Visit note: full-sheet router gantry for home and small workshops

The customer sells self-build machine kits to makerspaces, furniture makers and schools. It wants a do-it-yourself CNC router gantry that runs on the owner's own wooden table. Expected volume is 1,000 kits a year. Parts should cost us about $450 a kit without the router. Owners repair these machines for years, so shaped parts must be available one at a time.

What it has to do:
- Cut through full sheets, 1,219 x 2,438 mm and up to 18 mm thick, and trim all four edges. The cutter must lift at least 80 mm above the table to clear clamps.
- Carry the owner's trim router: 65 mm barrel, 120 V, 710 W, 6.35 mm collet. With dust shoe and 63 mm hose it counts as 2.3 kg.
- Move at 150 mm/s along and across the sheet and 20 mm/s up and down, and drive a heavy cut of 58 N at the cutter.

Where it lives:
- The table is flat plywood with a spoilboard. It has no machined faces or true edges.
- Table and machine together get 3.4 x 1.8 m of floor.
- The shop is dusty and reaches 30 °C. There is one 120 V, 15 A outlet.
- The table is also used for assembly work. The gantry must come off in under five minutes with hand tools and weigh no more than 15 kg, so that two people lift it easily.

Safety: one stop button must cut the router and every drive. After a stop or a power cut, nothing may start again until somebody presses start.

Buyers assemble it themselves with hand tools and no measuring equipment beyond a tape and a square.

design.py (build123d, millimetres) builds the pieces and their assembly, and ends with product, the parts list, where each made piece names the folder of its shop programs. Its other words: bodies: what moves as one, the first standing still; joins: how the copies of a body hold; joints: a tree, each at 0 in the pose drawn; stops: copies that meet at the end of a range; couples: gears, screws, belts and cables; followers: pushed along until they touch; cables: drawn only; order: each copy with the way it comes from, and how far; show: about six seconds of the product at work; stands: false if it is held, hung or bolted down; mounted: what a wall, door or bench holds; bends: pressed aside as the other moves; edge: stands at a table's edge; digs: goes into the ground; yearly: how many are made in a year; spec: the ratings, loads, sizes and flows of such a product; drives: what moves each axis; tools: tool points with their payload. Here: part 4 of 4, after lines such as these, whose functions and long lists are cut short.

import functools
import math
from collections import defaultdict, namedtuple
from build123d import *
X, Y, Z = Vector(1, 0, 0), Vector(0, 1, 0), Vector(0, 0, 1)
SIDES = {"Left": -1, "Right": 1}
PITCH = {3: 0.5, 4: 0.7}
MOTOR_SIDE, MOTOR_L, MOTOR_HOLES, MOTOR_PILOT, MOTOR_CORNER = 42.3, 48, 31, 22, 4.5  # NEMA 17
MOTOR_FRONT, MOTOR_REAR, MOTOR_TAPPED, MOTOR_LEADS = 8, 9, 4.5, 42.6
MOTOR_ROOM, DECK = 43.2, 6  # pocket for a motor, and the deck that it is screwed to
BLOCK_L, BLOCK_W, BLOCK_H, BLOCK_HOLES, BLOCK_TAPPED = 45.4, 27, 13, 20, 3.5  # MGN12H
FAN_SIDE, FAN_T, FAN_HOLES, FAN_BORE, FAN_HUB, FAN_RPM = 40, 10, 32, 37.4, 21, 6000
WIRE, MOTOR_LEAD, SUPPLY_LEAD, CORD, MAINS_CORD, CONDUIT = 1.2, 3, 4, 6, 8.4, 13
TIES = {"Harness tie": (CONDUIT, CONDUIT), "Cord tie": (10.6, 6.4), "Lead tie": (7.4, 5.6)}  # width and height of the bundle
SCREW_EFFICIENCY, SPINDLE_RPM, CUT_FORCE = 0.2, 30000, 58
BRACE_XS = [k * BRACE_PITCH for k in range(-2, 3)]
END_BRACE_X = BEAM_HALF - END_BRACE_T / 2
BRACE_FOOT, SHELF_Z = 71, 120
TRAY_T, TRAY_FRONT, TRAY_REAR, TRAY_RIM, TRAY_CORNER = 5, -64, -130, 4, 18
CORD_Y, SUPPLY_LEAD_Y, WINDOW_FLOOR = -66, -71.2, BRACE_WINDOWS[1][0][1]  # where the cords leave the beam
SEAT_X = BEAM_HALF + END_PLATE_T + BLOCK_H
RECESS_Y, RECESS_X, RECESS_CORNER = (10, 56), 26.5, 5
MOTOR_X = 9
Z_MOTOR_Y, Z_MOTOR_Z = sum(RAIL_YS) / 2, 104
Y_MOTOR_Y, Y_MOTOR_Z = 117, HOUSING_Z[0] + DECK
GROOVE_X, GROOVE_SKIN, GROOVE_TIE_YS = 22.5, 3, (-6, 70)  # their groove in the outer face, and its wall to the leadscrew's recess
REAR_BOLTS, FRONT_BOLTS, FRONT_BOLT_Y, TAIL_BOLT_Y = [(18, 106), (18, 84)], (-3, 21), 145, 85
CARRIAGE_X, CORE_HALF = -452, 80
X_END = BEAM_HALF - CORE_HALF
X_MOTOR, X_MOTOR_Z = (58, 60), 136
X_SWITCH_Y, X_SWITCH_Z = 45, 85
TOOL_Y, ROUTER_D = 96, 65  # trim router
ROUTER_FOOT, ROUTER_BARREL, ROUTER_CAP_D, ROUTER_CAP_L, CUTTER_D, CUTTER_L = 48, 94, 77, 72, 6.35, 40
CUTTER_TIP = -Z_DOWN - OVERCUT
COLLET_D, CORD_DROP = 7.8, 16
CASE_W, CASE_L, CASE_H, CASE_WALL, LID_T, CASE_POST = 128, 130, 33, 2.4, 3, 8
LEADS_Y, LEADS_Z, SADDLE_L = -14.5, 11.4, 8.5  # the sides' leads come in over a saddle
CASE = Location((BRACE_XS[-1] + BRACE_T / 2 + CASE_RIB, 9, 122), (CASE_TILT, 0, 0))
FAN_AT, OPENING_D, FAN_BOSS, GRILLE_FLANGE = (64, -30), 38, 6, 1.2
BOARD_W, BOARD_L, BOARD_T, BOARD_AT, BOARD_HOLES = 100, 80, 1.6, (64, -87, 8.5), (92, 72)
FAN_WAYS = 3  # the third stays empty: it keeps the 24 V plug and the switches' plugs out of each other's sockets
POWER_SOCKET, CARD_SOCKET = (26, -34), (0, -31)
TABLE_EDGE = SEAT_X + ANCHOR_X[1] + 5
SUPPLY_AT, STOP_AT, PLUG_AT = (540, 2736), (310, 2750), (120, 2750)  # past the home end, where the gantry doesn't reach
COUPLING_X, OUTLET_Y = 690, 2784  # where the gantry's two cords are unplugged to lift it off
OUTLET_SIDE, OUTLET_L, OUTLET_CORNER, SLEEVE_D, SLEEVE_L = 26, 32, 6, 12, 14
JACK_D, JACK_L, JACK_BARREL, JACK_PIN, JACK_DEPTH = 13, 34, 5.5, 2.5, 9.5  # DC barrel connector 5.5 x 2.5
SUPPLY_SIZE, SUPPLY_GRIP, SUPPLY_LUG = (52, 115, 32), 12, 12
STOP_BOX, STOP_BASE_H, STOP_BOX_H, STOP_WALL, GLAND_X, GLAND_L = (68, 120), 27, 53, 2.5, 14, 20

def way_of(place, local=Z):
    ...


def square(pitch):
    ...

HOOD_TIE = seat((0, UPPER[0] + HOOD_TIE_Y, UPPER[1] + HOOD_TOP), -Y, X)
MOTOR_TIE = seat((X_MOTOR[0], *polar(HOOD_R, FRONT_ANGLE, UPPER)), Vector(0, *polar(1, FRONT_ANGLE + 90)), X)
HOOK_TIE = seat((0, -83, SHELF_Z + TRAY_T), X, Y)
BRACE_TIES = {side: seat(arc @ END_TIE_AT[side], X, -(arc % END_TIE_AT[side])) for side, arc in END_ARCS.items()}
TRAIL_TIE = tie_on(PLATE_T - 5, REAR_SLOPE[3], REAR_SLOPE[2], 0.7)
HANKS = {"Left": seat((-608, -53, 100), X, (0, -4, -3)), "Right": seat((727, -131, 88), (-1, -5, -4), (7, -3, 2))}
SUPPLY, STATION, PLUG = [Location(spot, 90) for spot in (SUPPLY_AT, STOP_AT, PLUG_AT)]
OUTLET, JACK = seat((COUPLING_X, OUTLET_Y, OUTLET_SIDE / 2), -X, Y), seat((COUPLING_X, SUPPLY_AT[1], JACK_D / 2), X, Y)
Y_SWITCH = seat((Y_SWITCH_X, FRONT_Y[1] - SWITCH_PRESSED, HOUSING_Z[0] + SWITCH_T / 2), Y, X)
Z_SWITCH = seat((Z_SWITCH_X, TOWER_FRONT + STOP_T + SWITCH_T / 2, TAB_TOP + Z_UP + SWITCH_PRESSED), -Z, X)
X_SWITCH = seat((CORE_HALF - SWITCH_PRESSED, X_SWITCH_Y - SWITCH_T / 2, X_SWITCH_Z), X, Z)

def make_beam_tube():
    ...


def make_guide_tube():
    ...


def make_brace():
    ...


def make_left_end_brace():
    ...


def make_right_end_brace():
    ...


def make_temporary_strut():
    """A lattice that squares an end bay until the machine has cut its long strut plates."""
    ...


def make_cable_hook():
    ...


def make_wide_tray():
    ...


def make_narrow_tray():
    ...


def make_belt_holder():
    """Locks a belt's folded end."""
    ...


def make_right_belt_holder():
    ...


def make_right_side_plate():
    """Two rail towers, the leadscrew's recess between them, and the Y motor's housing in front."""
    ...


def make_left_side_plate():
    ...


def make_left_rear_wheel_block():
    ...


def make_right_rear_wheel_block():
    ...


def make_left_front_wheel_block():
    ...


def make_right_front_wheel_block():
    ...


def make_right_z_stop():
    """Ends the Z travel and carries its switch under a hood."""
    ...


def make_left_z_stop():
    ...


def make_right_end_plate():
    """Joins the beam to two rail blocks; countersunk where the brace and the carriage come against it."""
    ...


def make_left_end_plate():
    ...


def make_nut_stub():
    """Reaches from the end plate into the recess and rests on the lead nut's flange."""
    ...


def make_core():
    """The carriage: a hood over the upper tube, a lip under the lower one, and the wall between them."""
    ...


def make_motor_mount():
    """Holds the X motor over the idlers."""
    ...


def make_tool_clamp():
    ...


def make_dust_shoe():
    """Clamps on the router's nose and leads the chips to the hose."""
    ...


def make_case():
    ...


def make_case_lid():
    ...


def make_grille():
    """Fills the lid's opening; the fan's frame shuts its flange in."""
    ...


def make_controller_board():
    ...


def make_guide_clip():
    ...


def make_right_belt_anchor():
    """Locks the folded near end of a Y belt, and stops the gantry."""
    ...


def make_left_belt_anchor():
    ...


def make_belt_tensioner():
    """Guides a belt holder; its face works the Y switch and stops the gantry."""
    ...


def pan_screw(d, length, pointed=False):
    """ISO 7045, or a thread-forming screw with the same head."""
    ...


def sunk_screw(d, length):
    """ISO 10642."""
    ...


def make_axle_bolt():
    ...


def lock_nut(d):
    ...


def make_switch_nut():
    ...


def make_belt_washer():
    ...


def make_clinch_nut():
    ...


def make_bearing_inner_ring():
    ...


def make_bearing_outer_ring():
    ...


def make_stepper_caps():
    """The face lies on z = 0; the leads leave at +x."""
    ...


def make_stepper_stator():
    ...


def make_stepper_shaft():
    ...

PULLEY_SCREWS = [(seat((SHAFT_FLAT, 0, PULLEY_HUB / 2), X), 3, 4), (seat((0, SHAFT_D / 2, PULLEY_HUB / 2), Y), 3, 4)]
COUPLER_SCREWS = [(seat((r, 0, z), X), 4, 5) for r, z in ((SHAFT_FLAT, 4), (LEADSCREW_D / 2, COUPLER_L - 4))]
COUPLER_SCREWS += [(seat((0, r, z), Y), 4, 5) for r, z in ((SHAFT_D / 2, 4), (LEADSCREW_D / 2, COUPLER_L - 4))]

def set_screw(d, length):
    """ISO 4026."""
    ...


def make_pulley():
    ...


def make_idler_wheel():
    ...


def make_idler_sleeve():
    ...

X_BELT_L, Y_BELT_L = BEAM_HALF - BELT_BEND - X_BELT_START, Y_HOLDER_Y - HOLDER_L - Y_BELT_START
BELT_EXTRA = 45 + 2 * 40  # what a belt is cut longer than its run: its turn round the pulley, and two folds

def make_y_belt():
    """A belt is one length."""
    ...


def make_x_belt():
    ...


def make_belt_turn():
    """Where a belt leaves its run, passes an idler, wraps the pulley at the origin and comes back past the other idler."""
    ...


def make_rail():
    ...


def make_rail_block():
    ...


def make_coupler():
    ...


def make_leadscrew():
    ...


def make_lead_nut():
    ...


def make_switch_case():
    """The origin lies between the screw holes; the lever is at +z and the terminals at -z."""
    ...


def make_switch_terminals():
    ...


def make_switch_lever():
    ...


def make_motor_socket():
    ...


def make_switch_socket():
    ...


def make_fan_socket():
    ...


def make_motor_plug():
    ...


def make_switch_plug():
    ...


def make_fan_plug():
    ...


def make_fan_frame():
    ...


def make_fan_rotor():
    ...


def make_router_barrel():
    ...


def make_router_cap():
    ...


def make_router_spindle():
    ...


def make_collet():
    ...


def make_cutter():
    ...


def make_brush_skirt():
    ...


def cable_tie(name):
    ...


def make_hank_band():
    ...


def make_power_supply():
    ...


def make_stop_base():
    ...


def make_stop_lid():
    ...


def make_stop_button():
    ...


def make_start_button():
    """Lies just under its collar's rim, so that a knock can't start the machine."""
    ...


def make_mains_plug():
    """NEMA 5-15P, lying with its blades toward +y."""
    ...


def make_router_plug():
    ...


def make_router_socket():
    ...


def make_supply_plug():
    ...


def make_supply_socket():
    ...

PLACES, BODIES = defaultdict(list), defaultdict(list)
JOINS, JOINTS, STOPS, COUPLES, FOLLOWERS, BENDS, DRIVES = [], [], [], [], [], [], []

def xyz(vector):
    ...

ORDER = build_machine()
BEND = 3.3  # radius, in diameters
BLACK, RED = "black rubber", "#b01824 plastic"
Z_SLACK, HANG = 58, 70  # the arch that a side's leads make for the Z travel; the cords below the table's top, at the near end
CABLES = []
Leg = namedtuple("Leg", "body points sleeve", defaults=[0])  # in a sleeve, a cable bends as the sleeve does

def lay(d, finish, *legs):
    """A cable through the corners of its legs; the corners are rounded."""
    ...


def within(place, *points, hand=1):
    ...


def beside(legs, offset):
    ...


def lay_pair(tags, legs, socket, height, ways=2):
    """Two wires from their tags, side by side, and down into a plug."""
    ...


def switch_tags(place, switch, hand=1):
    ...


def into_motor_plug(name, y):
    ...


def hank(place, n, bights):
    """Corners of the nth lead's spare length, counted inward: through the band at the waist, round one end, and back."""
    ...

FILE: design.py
def lay_side_leads(side):
    """The leads follow the side plate's groove to the rear, arch over to the end brace and enter the case by a side window."""
    k, plate, wall = SIDES[side], Location((SIDES[side] * SEAT_X, 0, 0)), CASE_W * (side == "Right")
    z_leads, y_leads, y_tags, z_tags = Z_MOTOR_Z - MOTOR_LEADS, Y_MOTOR_Z + MOTOR_LEADS, Y_SWITCH.position.Z, Z_SWITCH.position.Z + 12
    tie, drop, shallow = Location((k * END_BRACE_X, 0, 0)) * BRACE_TIES[side], Z_SWITCH.position.Y, RECESS_X + GROOVE_SKIN + 1.8

    def groove(x, z, spread):
        return [(x, 79, z), (x, 67, z), (shallow, 55, z + spread), (shallow, 13, z + spread), (x, 1, z)]

    leads = [("Y", None, [(MOTOR_X, Y_MOTOR_Y - MOTOR_SIDE / 2, y_leads), (MOTOR_X, 88.5, y_leads), *groove(30, 125, 3)]),
             ("Z", None, [(MOTOR_X, Z_MOTOR_Y - MOTOR_SIDE / 2, z_leads), (MOTOR_X, 1.2, z_leads), (29.5, 2.6, 65), (28, 6, 124.8), (26.6, -6, 124.8)]),
             ("Y", Y_SWITCH, [(10, 159, y_tags), (10, FRONT_BOLT_Y - 1, y_tags), (10, FRONT_BOLT_Y - 1, 126), (18, 94, 126), *groove(29.6, 121.8, 0)]),
             ("Z", Z_SWITCH, [(-4, drop, z_tags), (21, drop, z_tags), (21, drop, 128.5), (21, 92, 128.5), *groove(26.2, 121.8, 2.4)])]
    for n, (axis, switch, way) in enumerate(leads):
        across, layer, (lane, _, level) = 3.2 * (n % 2) - 1.6, n // 2, way[-1]
        y, z = LEADS_Y + across, LEADS_Z + 1.6 + 2.3 * layer
        route = within(plate, *way, (lane, -11, level), (lane - 7.5, -21, level), (lane - 7.5, -54, level), hand=k)
        foot, inside = within(tie, (across, 1.6 + 2.3 * layer, k * (22 - 3 * layer)), (across, 1.6 + 2.3 * layer, -k * (22 + 2 * layer)))
        crest, window = foot + Z * (Z_SLACK + 3 * layer), within(CASE, (wall + k * (15 - 2 * layer), y, z))[0]
        if side == "Left":
            onward = hank(HANKS[side], n, 4) + [Vector(BRACE_XS[0] - 30, window.Y, window.Z)]
        else:
            route, onward = route + hank(HANKS[side], n, 5), [window]
        legs = [Leg("sides", [*route, crest + X * k * (24 + 6 * layer)]), Leg("beam", [crest, foot, inside, *onward])]
        if switch:
            lane = wall - k * (8 + 1.5 * n)
            lay_pair(switch_tags(plate, switch, k), [*legs, Leg("beam", within(CASE, (lane, y, z), (lane, -45, 22 + n), (lane, -88, 22 + n)))], f"{side} {axis}", 22 + n)
        else:
            lay(MOTOR_LEAD, BLACK, *legs, Leg("beam", into_motor_plug(f"{side} {axis}", y)))


def trailing(d, y, across, landing):
    """From the end brace, a cord makes a loop for the Z travel, and the wheel block holds it out beyond the belt and the table's edge.
    It hangs there for the Y travel, below the table's top, and comes up again past the home end."""
    level, top, (_, end, height) = WINDOW_FLOOR + d / 2 + 0.1, 136 + across, landing[0]
    root, tip = within(Location((SEAT_X, 0, 0)) * TRAIL_TIE, (across, d / 2 + 0.1, -26), (across, d / 2 + 0.1, 55 + 2 * across))
    return [Leg("beam", [(root.X + 42, y, level)]), Leg("sides", [(root.X + 42, y - 8, top), (root.X, root.Y - 8, top), root, tip, (tip.X, tip.Y + 20, -HANG)]),
            Leg("table", [(tip.X, end - 40, -HANG), (tip.X, end, height), *landing])]


def lay_carriage_leads():
    """They share a corrugated conduit, which rolls on the trays between the hood's tie and the middle tray's."""
    core, floor, r = Location((CARRIAGE_X, 0, 0)), SHELF_Z + TRAY_T + CONDUIT / 2, BEND * CONDUIT
    front, mouth, back = within(core * HOOD_TIE, *[(0, CONDUIT / 2, z) for z in (-50, -22, 69)])
    turn, lane = (CARRIAGE_X - X_END) / 2 - 2 * r, HOOK_TIE.position.Y
    rolling = [Leg("carriage", [back], CONDUIT), Leg("beam", [(turn, back.Y, floor + 2 * r + 2), (turn, lane, floor)], CONDUIT)]
    lay(CONDUIT, "black plastic", Leg("carriage", [mouth]), *rolling, Leg("beam", [(30, lane, floor)]))

    def sheathed(offset, across, up):
        tied = within(Location((BRACE_XS[-2], 0, 0)) * HOOK_TIE, (across, up, -40), (across, up, 30))
        return [*beside([Leg("carriage", [front]), *rolling, Leg("beam", [(45, lane, floor)])], offset), Leg("beam", tied)]

    leads = X_MOTOR_Z + MOTOR_LEADS
    motor = [(X_MOTOR[0], X_MOTOR[1] + MOTOR_SIDE / 2, leads), (X_MOTOR[0], 92, leads), (X_MOTOR[0], 92, 200), *within(MOTOR_TIE, (-1.8, 1.6, -22), (-1.8, 1.6, 14))]
    lay(MOTOR_LEAD, BLACK, Leg("carriage", within(core, *motor)), *sheathed((1.8, 1.8, 1.8), 3.2, 1.6),
        Leg("beam", within(CASE, (-40, -83.5, 28), (15.5, -83.5, 28), (15.5, -24, 28)) + into_motor_plug("X", -24)))
    x, z = X_MOTOR[0] - MOTOR_ROOM / 2 + 5.5, X_SWITCH_Z + 1.5
    switch = [(52, X_SWITCH.position.Y, z), (x, X_SWITCH.position.Y, z), (x, 85, z), (X_MOTOR[0] + 4, 96, 130), (X_MOTOR[0] + 4, 96, 200), *within(MOTOR_TIE, (1.2, 0.8, -22), (1.2, 0.8, 17))]
    lay_pair(switch_tags(core, X_SWITCH), [Leg("carriage", within(core, *switch)), *sheathed((2.4, -2.4, 0), 2.6, 4), Leg("beam", within(CASE, (-40, -88.5, 28), (10, -88.5, 28)))], "X", 28)
    sleeve = ROUTER_FOOT + ROUTER_BARREL + ROUTER_CAP_L - CORD_DROP
    cord = [(-ROUTER_CAP_D / 2 - 10, TOOL_Y, sleeve), (-79, TOOL_Y, sleeve), (-62, 56, 245)]
    under_case = [(BRACE_XS[-1] - 70, -87, 104), (BRACE_XS[-1] - 30, CORD_Y, WINDOW_FLOOR + CORD / 2 + 0.1)]
    plug_end = within(OUTLET, (0, 0, -OUTLET_L - SLEEVE_L))
    lay(CORD, BLACK, Leg("carriage", within(core, *cord)), *sheathed((-1.3, -1.3, -1.3), -2, CORD / 2), Leg("beam", under_case), *trailing(CORD, CORD_Y, 2.1, plug_end))

def lay_supply():
    x, y, z = BOARD_AT[0] + POWER_SOCKET[0], BOARD_AT[1] + POWER_SOCKET[1], BOARD_AT[2] + 6
    grip, level, end = SUPPLY_SIZE[1] / 2 + SUPPLY_GRIP, SUPPLY_SIZE[2] / 2, STOP_BOX[1] / 2 + GLAND_L
    to_brace = [(END_BRACE_X - 30, -137, 102), (END_BRACE_X - 30, SUPPLY_LEAD_Y, WINDOW_FLOOR + SUPPLY_LEAD / 2 + 0.1)]
    lay(SUPPLY_LEAD, BLACK, Leg("beam", within(CASE, (x, y - 4, z), (x, -CASE_L - 16, z)) + to_brace),
        *trailing(SUPPLY_LEAD, SUPPLY_LEAD_Y, -3.1, within(JACK, (0, 0, JACK_L))))
    lay(SUPPLY_LEAD, BLACK, Leg("table", within(SUPPLY, (0, -grip, level), (0, -grip - 10, level)) + within(JACK, (0, 0, -JACK_L - 10), (0, 0, -JACK_L))))
    gland = within(STATION, (GLAND_X, -end, STOP_BASE_H / 2), (GLAND_X, -end - 20, STOP_BASE_H / 2), (OUTLET_Y - STOP_AT[1], -end - 80, CORD / 2))
    sleeve = OUTLET_L + SLEEVE_L
    lay(CORD, BLACK, Leg("table", [*gland, (COUPLING_X - sleeve - 60, OUTLET_Y, CORD / 2), *within(OUTLET, (0, 0, sleeve + 15), (0, 0, sleeve))]))
    lay(CORD, BLACK, Leg("table", within(STATION, (-GLAND_X, -end, STOP_BASE_H / 2)) + within(SUPPLY, (0, grip, level))))
    lay(MAINS_CORD, BLACK, Leg("table", within(PLUG, (0, -14, 13)) + within(STATION, (0, end, STOP_BASE_H / 2))))
    edge, height = FAN_AT[0] + FAN_SIDE / 2, CASE_H - FAN_BOSS - 2
    tags = [within(CASE, (edge, FAN_AT[1] - 8 + k, height), (edge + 10, FAN_AT[1] - 8 + k, height)) for k in (0, 1.3)]
    lay_pair(tags, [Leg("beam", within(CASE, (edge + 18, -60, height)))], "Fan", height, FAN_WAYS)


for side in SIDES:
    lay_side_leads(side)
lay_carriage_leads()
lay_supply()

if __name__ == "__main__":
    guide_clip = make_guide_clip()
    guide_tube = make_guide_tube()
    core = make_core()
    bearing_outer_ring = make_bearing_outer_ring()
    bearing_inner_ring = make_bearing_inner_ring()
    switch_lever = make_switch_lever()
    switch_case = make_switch_case()
    switch_terminals = make_switch_terminals()
    idler_wheel = make_idler_wheel()
    idler_sleeve = make_idler_sleeve()
    motor_mount = make_motor_mount()
    stepper_caps = make_stepper_caps()
    stepper_stator = make_stepper_stator()
    stepper_shaft = make_stepper_shaft()
    pulley = make_pulley()
    tool_clamp = make_tool_clamp()
    beam_tube = make_beam_tube()
    brace = make_brace()
    left_end_brace = make_left_end_brace()
    right_end_brace = make_right_end_brace()
    temporary_strut = make_temporary_strut()
    narrow_tray = make_narrow_tray()
    wide_tray = make_wide_tray()
    cable_hook = make_cable_hook()
    belt_holder = make_belt_holder()
    x_belt = make_x_belt()
    belt_turn = make_belt_turn()
    left_side_plate = make_left_side_plate()
    coupler = make_coupler()
    leadscrew = make_leadscrew()
    left_rear_wheel_block = make_left_rear_wheel_block()
    left_front_wheel_block = make_left_front_wheel_block()
    rail = make_rail()
    rail_block = make_rail_block()
    left_end_plate = make_left_end_plate()
    nut_stub = make_nut_stub()
    lead_nut = make_lead_nut()
    left_z_stop = make_left_z_stop()
    right_side_plate = make_right_side_plate()
    right_rear_wheel_block = make_right_rear_wheel_block()
    right_front_wheel_block = make_right_front_wheel_block()
    right_end_plate = make_right_end_plate()
    right_z_stop = make_right_z_stop()
    case = make_case()
    controller_board = make_controller_board()
    motor_socket = make_motor_socket()
    switch_socket = make_switch_socket()
    motor_plug = make_motor_plug()
    switch_plug = make_switch_plug()
    fan_socket = make_fan_socket()
    fan_plug = make_fan_plug()
    case_lid = make_case_lid()
    grille = make_grille()
    fan_frame = make_fan_frame()
    fan_rotor = make_fan_rotor()
    lead_tie = cable_tie("Lead tie")
    router_barrel = make_router_barrel()
    router_spindle = make_router_spindle()
    collet = make_collet()
    router_cap = make_router_cap()
    cutter = make_cutter()
    dust_shoe = make_dust_shoe()
    brush_skirt = make_brush_skirt()
    harness_tie = cable_tie("Harness tie")
    cord_tie = cable_tie("Cord tie")
    hank_band = make_hank_band()
    left_belt_anchor = make_left_belt_anchor()
    belt_tensioner = make_belt_tensioner()
    right_belt_holder = make_right_belt_holder()
    y_belt = make_y_belt()
    right_belt_anchor = make_right_belt_anchor()
    power_supply = make_power_supply()
    stop_base = make_stop_base()
    stop_lid = make_stop_lid()
    stop_button = make_stop_button()
    start_button = make_start_button()
    mains_plug = make_mains_plug()
    router_socket = make_router_socket()
    router_plug = make_router_plug()
    supply_plug = make_supply_plug()
    supply_socket = make_supply_socket()
    axle_bolt = make_axle_bolt()
    belt_washer = make_belt_washer()
    clinch_nut = make_clinch_nut()
    countersunk_screw_m3x8 = sunk_screw(3, 8)
    countersunk_screw_m3x10 = sunk_screw(3, 10)
    countersunk_screw_m5x20 = sunk_screw(5, 20)
    lock_nut_m5 = lock_nut(5)
    lock_nut_m8 = lock_nut(8)
    screw_m2x12 = pan_screw(2, 12)
    screw_m2x16 = pan_screw(2, 16)
    screw_m3x10 = pan_screw(3, 10)
    screw_m5x20 = pan_screw(5, 20)
    screw_m5x25 = pan_screw(5, 25)
    screw_m5x30 = pan_screw(5, 30)
    screw_m5x40 = pan_screw(5, 40)
    set_screw_m3x4 = set_screw(3, 4)
    set_screw_m4x5 = set_screw(4, 5)
    switch_nut = make_switch_nut()
    tapping_screw_2_9x13 = pan_screw(2.9, 13, pointed=True)
    tapping_screw_2_9x19 = pan_screw(2.9, 19, pointed=True)
    tapping_screw_2_9x9_5 = pan_screw(2.9, 9.5, pointed=True)
    tapping_screw_3_5x19 = pan_screw(3.5, 19, pointed=True)
    assembly = Compound(children=[
        *[at * guide_clip for at in PLACES["Guide clip"]],  # Guide clip
        *[at * guide_tube for at in PLACES["Guide tube"]],  # Guide tube
        *[at * core for at in PLACES["Core"]],  # Core
        *[at * bearing_outer_ring for at in PLACES["Bearing outer ring"]],  # Bearing outer ring
        *[at * bearing_inner_ring for at in PLACES["Bearing inner ring"]],  # Bearing inner ring
        *[at * switch_lever for at in PLACES["Switch lever"]],  # Switch lever
        *[at * switch_case for at in PLACES["Switch case"]],  # Switch case
        *[at * switch_terminals for at in PLACES["Switch terminals"]],  # Switch terminals
        *[at * idler_wheel for at in PLACES["Idler wheel"]],  # Idler wheel
        *[at * idler_sleeve for at in PLACES["Idler sleeve"]],  # Idler sleeve
        *[at * motor_mount for at in PLACES["Motor mount"]],  # Motor mount
        *[at * stepper_caps for at in PLACES["Stepper caps"]],  # Stepper caps
        *[at * stepper_stator for at in PLACES["Stepper stator"]],  # Stepper stator
        *[at * stepper_shaft for at in PLACES["Stepper shaft"]],  # Stepper shaft
        *[at * pulley for at in PLACES["Pulley"]],  # Pulley
        *[at * tool_clamp for at in PLACES["Tool clamp"]],  # Tool clamp
        *[at * beam_tube for at in PLACES["Beam tube"]],  # Beam tube
        *[at * brace for at in PLACES["Brace"]],  # Brace
        *[at * left_end_brace for at in PLACES["Left end brace"]],  # Left end brace
        *[at * right_end_brace for at in PLACES["Right end brace"]],  # Right end brace
        *[at * temporary_strut for at in PLACES["Temporary strut"]],  # Temporary strut
        *[at * narrow_tray for at in PLACES["Narrow tray"]],  # Narrow tray
        *[at * wide_tray for at in PLACES["Wide tray"]],  # Wide tray
        *[at * cable_hook for at in PLACES["Cable hook"]],  # Cable hook
        *[at * belt_holder for at in PLACES["Belt holder"]],  # Belt holder
        *[at * x_belt for at in PLACES["X belt"]],  # X belt
        *[at * belt_turn for at in PLACES["Belt turn"]],  # Belt turn
        *[at * left_side_plate for at in PLACES["Left side plate"]],  # Left side plate
        *[at * coupler for at in PLACES["Coupler"]],  # Coupler
        *[at * leadscrew for at in PLACES["Leadscrew"]],  # Leadscrew
        *[at * left_rear_wheel_block for at in PLACES["Left rear wheel block"]],  # Left rear wheel block
        *[at * left_front_wheel_block for at in PLACES["Left front wheel block"]],  # Left front wheel block
        *[at * rail for at in PLACES["Rail"]],  # Rail
        *[at * rail_block for at in PLACES["Rail block"]],  # Rail block
        *[at * left_end_plate for at in PLACES["Left end plate"]],  # Left end plate
        *[at * nut_stub for at in PLACES["Nut stub"]],  # Nut stub
        *[at * lead_nut for at in PLACES["Lead nut"]],  # Lead nut
        *[at * left_z_stop for at in PLACES["Left Z stop"]],  # Left Z stop
        *[at * right_side_plate for at in PLACES["Right side plate"]],  # Right side plate
        *[at * right_rear_wheel_block for at in PLACES["Right rear wheel block"]],  # Right rear wheel block
        *[at * right_front_wheel_block for at in PLACES["Right front wheel block"]],  # Right front wheel block
        *[at * right_end_plate for at in PLACES["Right end plate"]],  # Right end plate
        *[at * right_z_stop for at in PLACES["Right Z stop"]],  # Right Z stop
        *[at * case for at in PLACES["Case"]],  # Case
        *[at * controller_board for at in PLACES["Controller board"]],  # Controller board
        *[at * motor_socket for at in PLACES["Motor socket"]],  # Motor socket
        *[at * switch_socket for at in PLACES["Switch socket"]],  # Switch socket
        *[at * motor_plug for at in PLACES["Motor plug"]],  # Motor plug
        *[at * switch_plug for at in PLACES["Switch plug"]],  # Switch plug
        *[at * fan_socket for at in PLACES["Fan socket"]],  # Fan socket
        *[at * fan_plug for at in PLACES["Fan plug"]],  # Fan plug
        *[at * case_lid for at in PLACES["Case lid"]],  # Case lid
        *[at * grille for at in PLACES["Grille"]],  # Grille
        *[at * fan_frame for at in PLACES["Fan frame"]],  # Fan frame
        *[at * fan_rotor for at in PLACES["Fan rotor"]],  # Fan rotor
        *[at * lead_tie for at in PLACES["Lead tie"]],  # Lead tie
        *[at * router_barrel for at in PLACES["Router barrel"]],  # Router barrel
        *[at * router_spindle for at in PLACES["Router spindle"]],  # Router spindle
        *[at * collet for at in PLACES["Collet"]],  # Collet
        *[at * router_cap for at in PLACES["Router cap"]],  # Router cap
        *[at * cutter for at in PLACES["Cutter"]],  # Cutter
        *[at * dust_shoe for at in PLACES["Dust shoe"]],  # Dust shoe
        *[at * brush_skirt for at in PLACES["Brush skirt"]],  # Brush skirt
        *[at * harness_tie for at in PLACES["Harness tie"]],  # Harness tie
        *[at * cord_tie for at in PLACES["Cord tie"]],  # Cord tie
        *[at * hank_band for at in PLACES["Hank band"]],  # Hank band
        *[at * left_belt_anchor for at in PLACES["Left belt anchor"]],  # Left belt anchor
        *[at * belt_tensioner for at in PLACES["Belt tensioner"]],  # Belt tensioner
        *[at * right_belt_holder for at in PLACES["Right belt holder"]],  # Right belt holder
        *[at * y_belt for at in PLACES["Y belt"]],  # Y belt
        *[at * right_belt_anchor for at in PLACES["Right belt anchor"]],  # Right belt anchor
        *[at * power_supply for at in PLACES["Power supply"]],  # Power supply
        *[at * stop_base for at in PLACES["Stop base"]],  # Stop base
        *[at * stop_lid for at in PLACES["Stop lid"]],  # Stop lid
        *[at * stop_button for at in PLACES["Stop button"]],  # Stop button
        *[at * start_button for at in PLACES["Start button"]],  # Start button
        *[at * mains_plug for at in PLACES["Mains plug"]],  # Mains plug
        *[at * router_socket for at in PLACES["Router socket"]],  # Router socket
        *[at * router_plug for at in PLACES["Router plug"]],  # Router plug
        *[at * supply_plug for at in PLACES["Supply plug"]],  # Supply plug
        *[at * supply_socket for at in PLACES["Supply socket"]],  # Supply socket
        *[at * axle_bolt for at in PLACES["Axle bolt"]],  # Axle bolt
        *[at * belt_washer for at in PLACES["Belt washer"]],  # Belt washer
        *[at * clinch_nut for at in PLACES["Clinch nut"]],  # Clinch nut
        *[at * countersunk_screw_m3x8 for at in PLACES["Countersunk screw M3x8"]],  # Countersunk screw M3x8
        *[at * countersunk_screw_m3x10 for at in PLACES["Countersunk screw M3x10"]],  # Countersunk screw M3x10
        *[at * countersunk_screw_m5x20 for at in PLACES["Countersunk screw M5x20"]],  # Countersunk screw M5x20
        *[at * lock_nut_m5 for at in PLACES["Lock nut M5"]],  # Lock nut M5
        *[at * lock_nut_m8 for at in PLACES["Lock nut M8"]],  # Lock nut M8
        *[at * screw_m2x12 for at in PLACES["Screw M2x12"]],  # Screw M2x12
        *[at * screw_m2x16 for at in PLACES["Screw M2x16"]],  # Screw M2x16
        *[at * screw_m3x10 for at in PLACES["Screw M3x10"]],  # Screw M3x10
        *[at * screw_m5x20 for at in PLACES["Screw M5x20"]],  # Screw M5x20
        *[at * screw_m5x25 for at in PLACES["Screw M5x25"]],  # Screw M5x25
        *[at * screw_m5x30 for at in PLACES["Screw M5x30"]],  # Screw M5x30
        *[at * screw_m5x40 for at in PLACES["Screw M5x40"]],  # Screw M5x40
        *[at * set_screw_m3x4 for at in PLACES["Set screw M3x4"]],  # Set screw M3x4
        *[at * set_screw_m4x5 for at in PLACES["Set screw M4x5"]],  # Set screw M4x5
        *[at * switch_nut for at in PLACES["Switch nut"]],  # Switch nut
        *[at * tapping_screw_2_9x13 for at in PLACES["Tapping screw 2.9x13"]],  # Tapping screw 2.9x13
        *[at * tapping_screw_2_9x19 for at in PLACES["Tapping screw 2.9x19"]],  # Tapping screw 2.9x19
        *[at * tapping_screw_2_9x9_5 for at in PLACES["Tapping screw 2.9x9.5"]],  # Tapping screw 2.9x9.5
        *[at * tapping_screw_3_5x19 for at in PLACES["Tapping screw 3.5x19"]],  # Tapping screw 3.5x19
    ])

ORANGE, GREY = "#f08a10 plastic", "#7c8496 plastic"
STEPPER = "stepper motor NEMA 17, 42 x 48, D shaft 5, 2 A, 0.59 N m"
RAIL = "profile rail and carriage miniature 12, long, 150 long, 3.72 kN"
PULLEY = "timing pulley GT2, 16 teeth, 10 mm belt, bore 5"
IDLER = "smooth idler pulley on ball bearings, 12 x 14, bore 5, 10 mm belt"
COUPLER = "beam coupling 19 x 25, bores 5 and 8"
LEADSCREW = "lead screw Tr8 x 2, single start, 145 long, with brass flange nut"
SWITCH = "lever microswitch 19.8 x 10.2 x 6.4, changeover, 5 A, solder tags"
FAN = "fan with brushless motor, 40 x 40 x 10, 24 V 1.2 W, 11 m3/h"
ROUTER = "trim router motor, 65 mm barrel, 120 V 710 W, double insulated, with switch and 6.35 mm collet"
STOP = "no-volt-release station 68 x 120, 120 V 15 A: latching 40 mm emergency stop, start button, two-pole self-holding contactor, overload trip, three glands"
MOTOR_PAIR = "keyed connector JST XH, 4 ways, 3 A: side-entry header and latching crimp plug"
SWITCH_PAIR = "keyed connector JST XH, 2 ways, 3 A: upright header and latching crimp plug"
FAN_PAIR = "keyed connector JST XH, 3 ways, 3 A: upright header and latching crimp plug"
OUTLET_PAIR = "cord connector NEMA 1-15, polarised, 120 V 10 A: moulded two-pin plug and cord socket"
JACK_PAIR = "DC barrel connector 5.5 x 2.5, 24 V 5 A: plug with locking ring and in-line socket"
BELT = "timing belt GT2, 10 wide, glass-fibre cord, open length, cut to {:.0f}"


def made(name, finish, material="PLA"):
    return {name: {"folder": name.lower().replace(" ", "_"), "material": material, "finish": finish}}


def bought(name, material, finish, grams, **more):
    return {"bought": name, "material": material, "finish": finish, "grams": grams, **more}


def tapped(places):
    """Each place is (origin, diameter, length along its z)."""
    return [{"male": False, "d": d, "pitch": PITCH[d], "from": xyz(at.position), "to": xyz(at.position + way_of(at) * length)} for at, d, length in places]


PIECES = {}
for piece in ("Left side plate", "Right side plate", "Nut stub", "Core", "Motor mount", "Tool clamp", "Dust shoe", "Temporary strut", "Cable hook", "Wide tray", "Narrow tray", "Case", "Case lid"):
    PIECES |= made(piece, ORANGE)
for piece in ("Brace", "Belt holder", "Right belt holder", "Guide clip", "Belt tensioner", *[f"{side} {name}" for side in SIDES for name in ("end brace", "rear wheel block", "front wheel block", "Z stop", "belt anchor")]):
    PIECES |= made(piece, GREY)
for piece in ("Motor mount", *[f"{side} {name}" for side in SIDES for name in ("side plate", "front wheel block")]):
    PIECES[piece]["material"] = "PETG"  # the motors' seats run too warm for PLA
for piece in ("Beam tube", "Guide tube"):
    PIECES |= made(piece, "zinc steel", "galvanised steel DX51D")
for side in SIDES:
    PIECES |= made(f"{side} end plate", "aluminium", "aluminium 5052-H32")
PIECES |= made("Grille", "#7a1408 plastic") | made("Controller board", "black plastic", "FR4")
PIECES |= {f"Screw M{size}": {"bought": f"ISO7045 M{size}"} for size in ("2x12", "2x16", "3x10", "5x20", "5x25", "5x30", "5x40")}
PIECES |= {f"Countersunk screw M{size}": {"bought": f"ISO10642 M{size}"} for size in ("3x8", "3x10", "5x20")}
PIECES |= {f"Tapping screw {size}": {"bought": f"TAPPING {size}"} for size in ("2.9x9.5", "2.9x13", "2.9x19", "3.5x19")}
PIECES |= {f"Set screw M{size}": {"bought": f"ISO4026 M{size}"} for size in ("3x4", "4x5")}
PIECES |= {name: bought("cable tie 2.5 wide, black nylon, 80 N", "pa66", "black plastic", 0.2, flexible=True) for name in TIES}
PIECES |= {f"Lock nut M{d}": {"bought": f"ISO7040 M{d}"} for d in (5, 8)}
PIECES |= {
    "Switch nut": {"bought": "ISO4032 M2"},
    "Belt washer": bought("large or penny washer ISO7093 M3, 9 x 0.8, zinc steel", "mild steel", "zinc steel", 0.35),
    "Hank band": bought("crepe paper tape, 12 wide, wound round the spare leads", "paper", "#dccca0 plastic", 0.5, flexible=True),
    "Axle bolt": {"bought": "ISO4017 M8x40"},
    "Clinch nut": {"bought": "CLINCH M5"},
    "Bearing inner ring": {"bought": "BEARING 608"},
    "Bearing outer ring": {"bought": "BEARING 608"},
    "Stepper caps": bought(STEPPER, "die-cast aluminium", "aluminium", 53, threads=tapped([(Location(spot), 3, -MOTOR_TAPPED) for spot in square(MOTOR_HOLES)])),
    "Stepper stator": bought(STEPPER, "laminated steel", "black paint", 333),
    "Stepper shaft": bought(STEPPER, "stainless steel 303", "ground steel", 4),
    "Pulley": bought(PULLEY, "aluminium 6061", "aluminium", 4, threads=tapped(PULLEY_SCREWS)),
    "Idler wheel": bought(IDLER, "aluminium 6061", "aluminium", 4),
    "Idler sleeve": bought(IDLER, "bearing steel", "ground steel", 3),
    "X belt": bought(BELT.format(round(X_BELT_L + BELT_EXTRA, -1)), "rubber", "black rubber", 19, flexible=True),
    "Y belt": bought(BELT.format(round(Y_BELT_L + BELT_EXTRA, -1)), "rubber", "black rubber", 37, flexible=True),
    "Belt turn": bought("timing belt GT2, 10 wide, the part of the X or Y belt that is round the pulley", "rubber", "black rubber", 0.6, flexible=True),
    "Rail": bought(RAIL, "bearing steel", "ground steel", 98),
    "Rail block": bought(RAIL, "bearing steel", "ground steel", 54, threads=tapped([(Location((*spot, BLOCK_H)), 3, -BLOCK_TAPPED) for spot in square(BLOCK_HOLES)])),
    "Coupler": bought(COUPLER, "aluminium 6061", "aluminium", 15, threads=tapped(COUPLER_SCREWS)),
    "Leadscrew": bought(LEADSCREW, "stainless steel 304", "stainless steel", 45),
    "Lead nut": bought(LEADSCREW, "brass", "brass", 12),
    "Switch case": bought(SWITCH, "pbt", "black plastic", 1.3),
    "Switch terminals": bought(SWITCH, "brass", "silver-plated", 0.28),
    "Switch lever": bought(SWITCH, "stainless steel 301", "stainless steel", 0.15),
    "Motor socket": bought(MOTOR_PAIR, "PA66 and tinned brass", "white plastic", 0.5),
    "Motor plug": bought(MOTOR_PAIR, "PA66 and tinned bronze", "white plastic", 0.4),
    "Switch socket": bought(SWITCH_PAIR, "PA66 and tinned brass", "white plastic", 0.3),
    "Switch plug": bought(SWITCH_PAIR, "PA66 and tinned bronze", "white plastic", 0.2),
    "Fan socket": bought(FAN_PAIR, "PA66 and tinned brass", "white plastic", 0.4),
    "Fan plug": bought(FAN_PAIR, "PA66 and tinned bronze", "white plastic", 0.3),
    "Fan frame": bought(FAN, "pbt, glass-filled", "black plastic", 9.9),
    "Fan rotor": bought(FAN, "pbt, glass-filled, on a steel ring magnet", "dark grey plastic", 6.8),
    "Router barrel": bought(ROUTER, "aluminium, steel and copper", "aluminium", 1200),
    "Router cap": bought(ROUTER, "PA6-GF30", "dark grey plastic", 550),
    "Router spindle": bought(ROUTER, "steel", "blackened steel", 50),
    "Collet": bought(ROUTER, "spring steel", "ground steel", 2, flexible=True),
    "Cutter": bought("two-flute carbide router cutter, 6.35 x 40, flutes 22 long", "tungsten carbide", "ground steel", 14),
    "Brush skirt": bought("strip brush, 42 mm nylon bristles, cut to length", "PA6", "black plastic", 15, flexible=True),
    "Power supply": bought("power supply 120 V to 24 V, 2.5 A, 60 W, fused, double insulated, with moulded cord grips and fixing lugs", "PC", "black plastic", 250),
    "Stop base": bought(STOP, "abs, with steel and copper", "grey plastic", 230),
    "Stop lid": bought(STOP, "abs", "yellow plastic", 90),
    "Stop button": bought(STOP, "pa6", "red plastic", 14),
    "Start button": bought(STOP, "pa6", "green plastic", 4),
    "Mains plug": bought("moulded three-pin mains plug NEMA 5-15P, 120 V 13 A", "pvc", "black plastic", 27),
    "Router socket": bought(OUTLET_PAIR, "pvc", "black plastic", 28),
    "Router plug": bought(OUTLET_PAIR, "pvc", "black plastic", 25),
    "Supply plug": bought(JACK_PAIR, "pvc and nickel-plated brass", "black plastic", 8),
    "Supply socket": bought(JACK_PAIR, "pvc and nickel-plated brass", "black plastic", 8),
}

product = {
    "name": "CNC router",
    "yearly": 1000,
    "pieces": PIECES,
    "bodies": dict(BODIES),
    "joins": JOINS,
    "joints": JOINTS,
    "stops": STOPS,
    "couples": COUPLES,
    "followers": FOLLOWERS,
    "bends": BENDS,
    "drives": DRIVES,
    "tools": [{"on": "Core-1", "at": [CARRIAGE_X, TOOL_Y, CUTTER_TIP], "payload_kg": 2.3}],
    "cables": CABLES,
    "order": ORDER,
    "show": [{"move": {"z": 70}, "seconds": 0.8},
             {"move": {"x": 1000, "y": 400, "spindle": 720}, "seconds": 1.4},
             {"move": {"z": 0, "spindle": 1440}, "seconds": 0.6},
             {"move": {"y": 1400, "spindle": 2880}, "seconds": 1.2, "steady": True},
             {"move": {"x": 0, "spindle": 4320}, "seconds": 1.2, "steady": True},
             {"move": {"y": 0, "z": 70, "spindle": 5760}, "seconds": 1.4}],
    "stands": False,
    "mounted": [name for name in BODIES["table"] if any(word in name for word in ("clip", "anchor", "tensioner", "Stop base", "Power supply"))],
    "edge": [1, 0, TABLE_EDGE],
    "digs": ["Cutter-1"],  # the last of its Z travel is in the spoilboard
    "spec": {"grams": 16500, "volts": 120, "watts": 770,
             "loads": [{"on": "Cutter-1", "newtons": CUT_FORCE, "way": [0, -1, 0], "at": [CARRIAGE_X, TOOL_Y, CUTTER_TIP + 10]}]},  # a heavy cut, within the rated pull of one belt
}
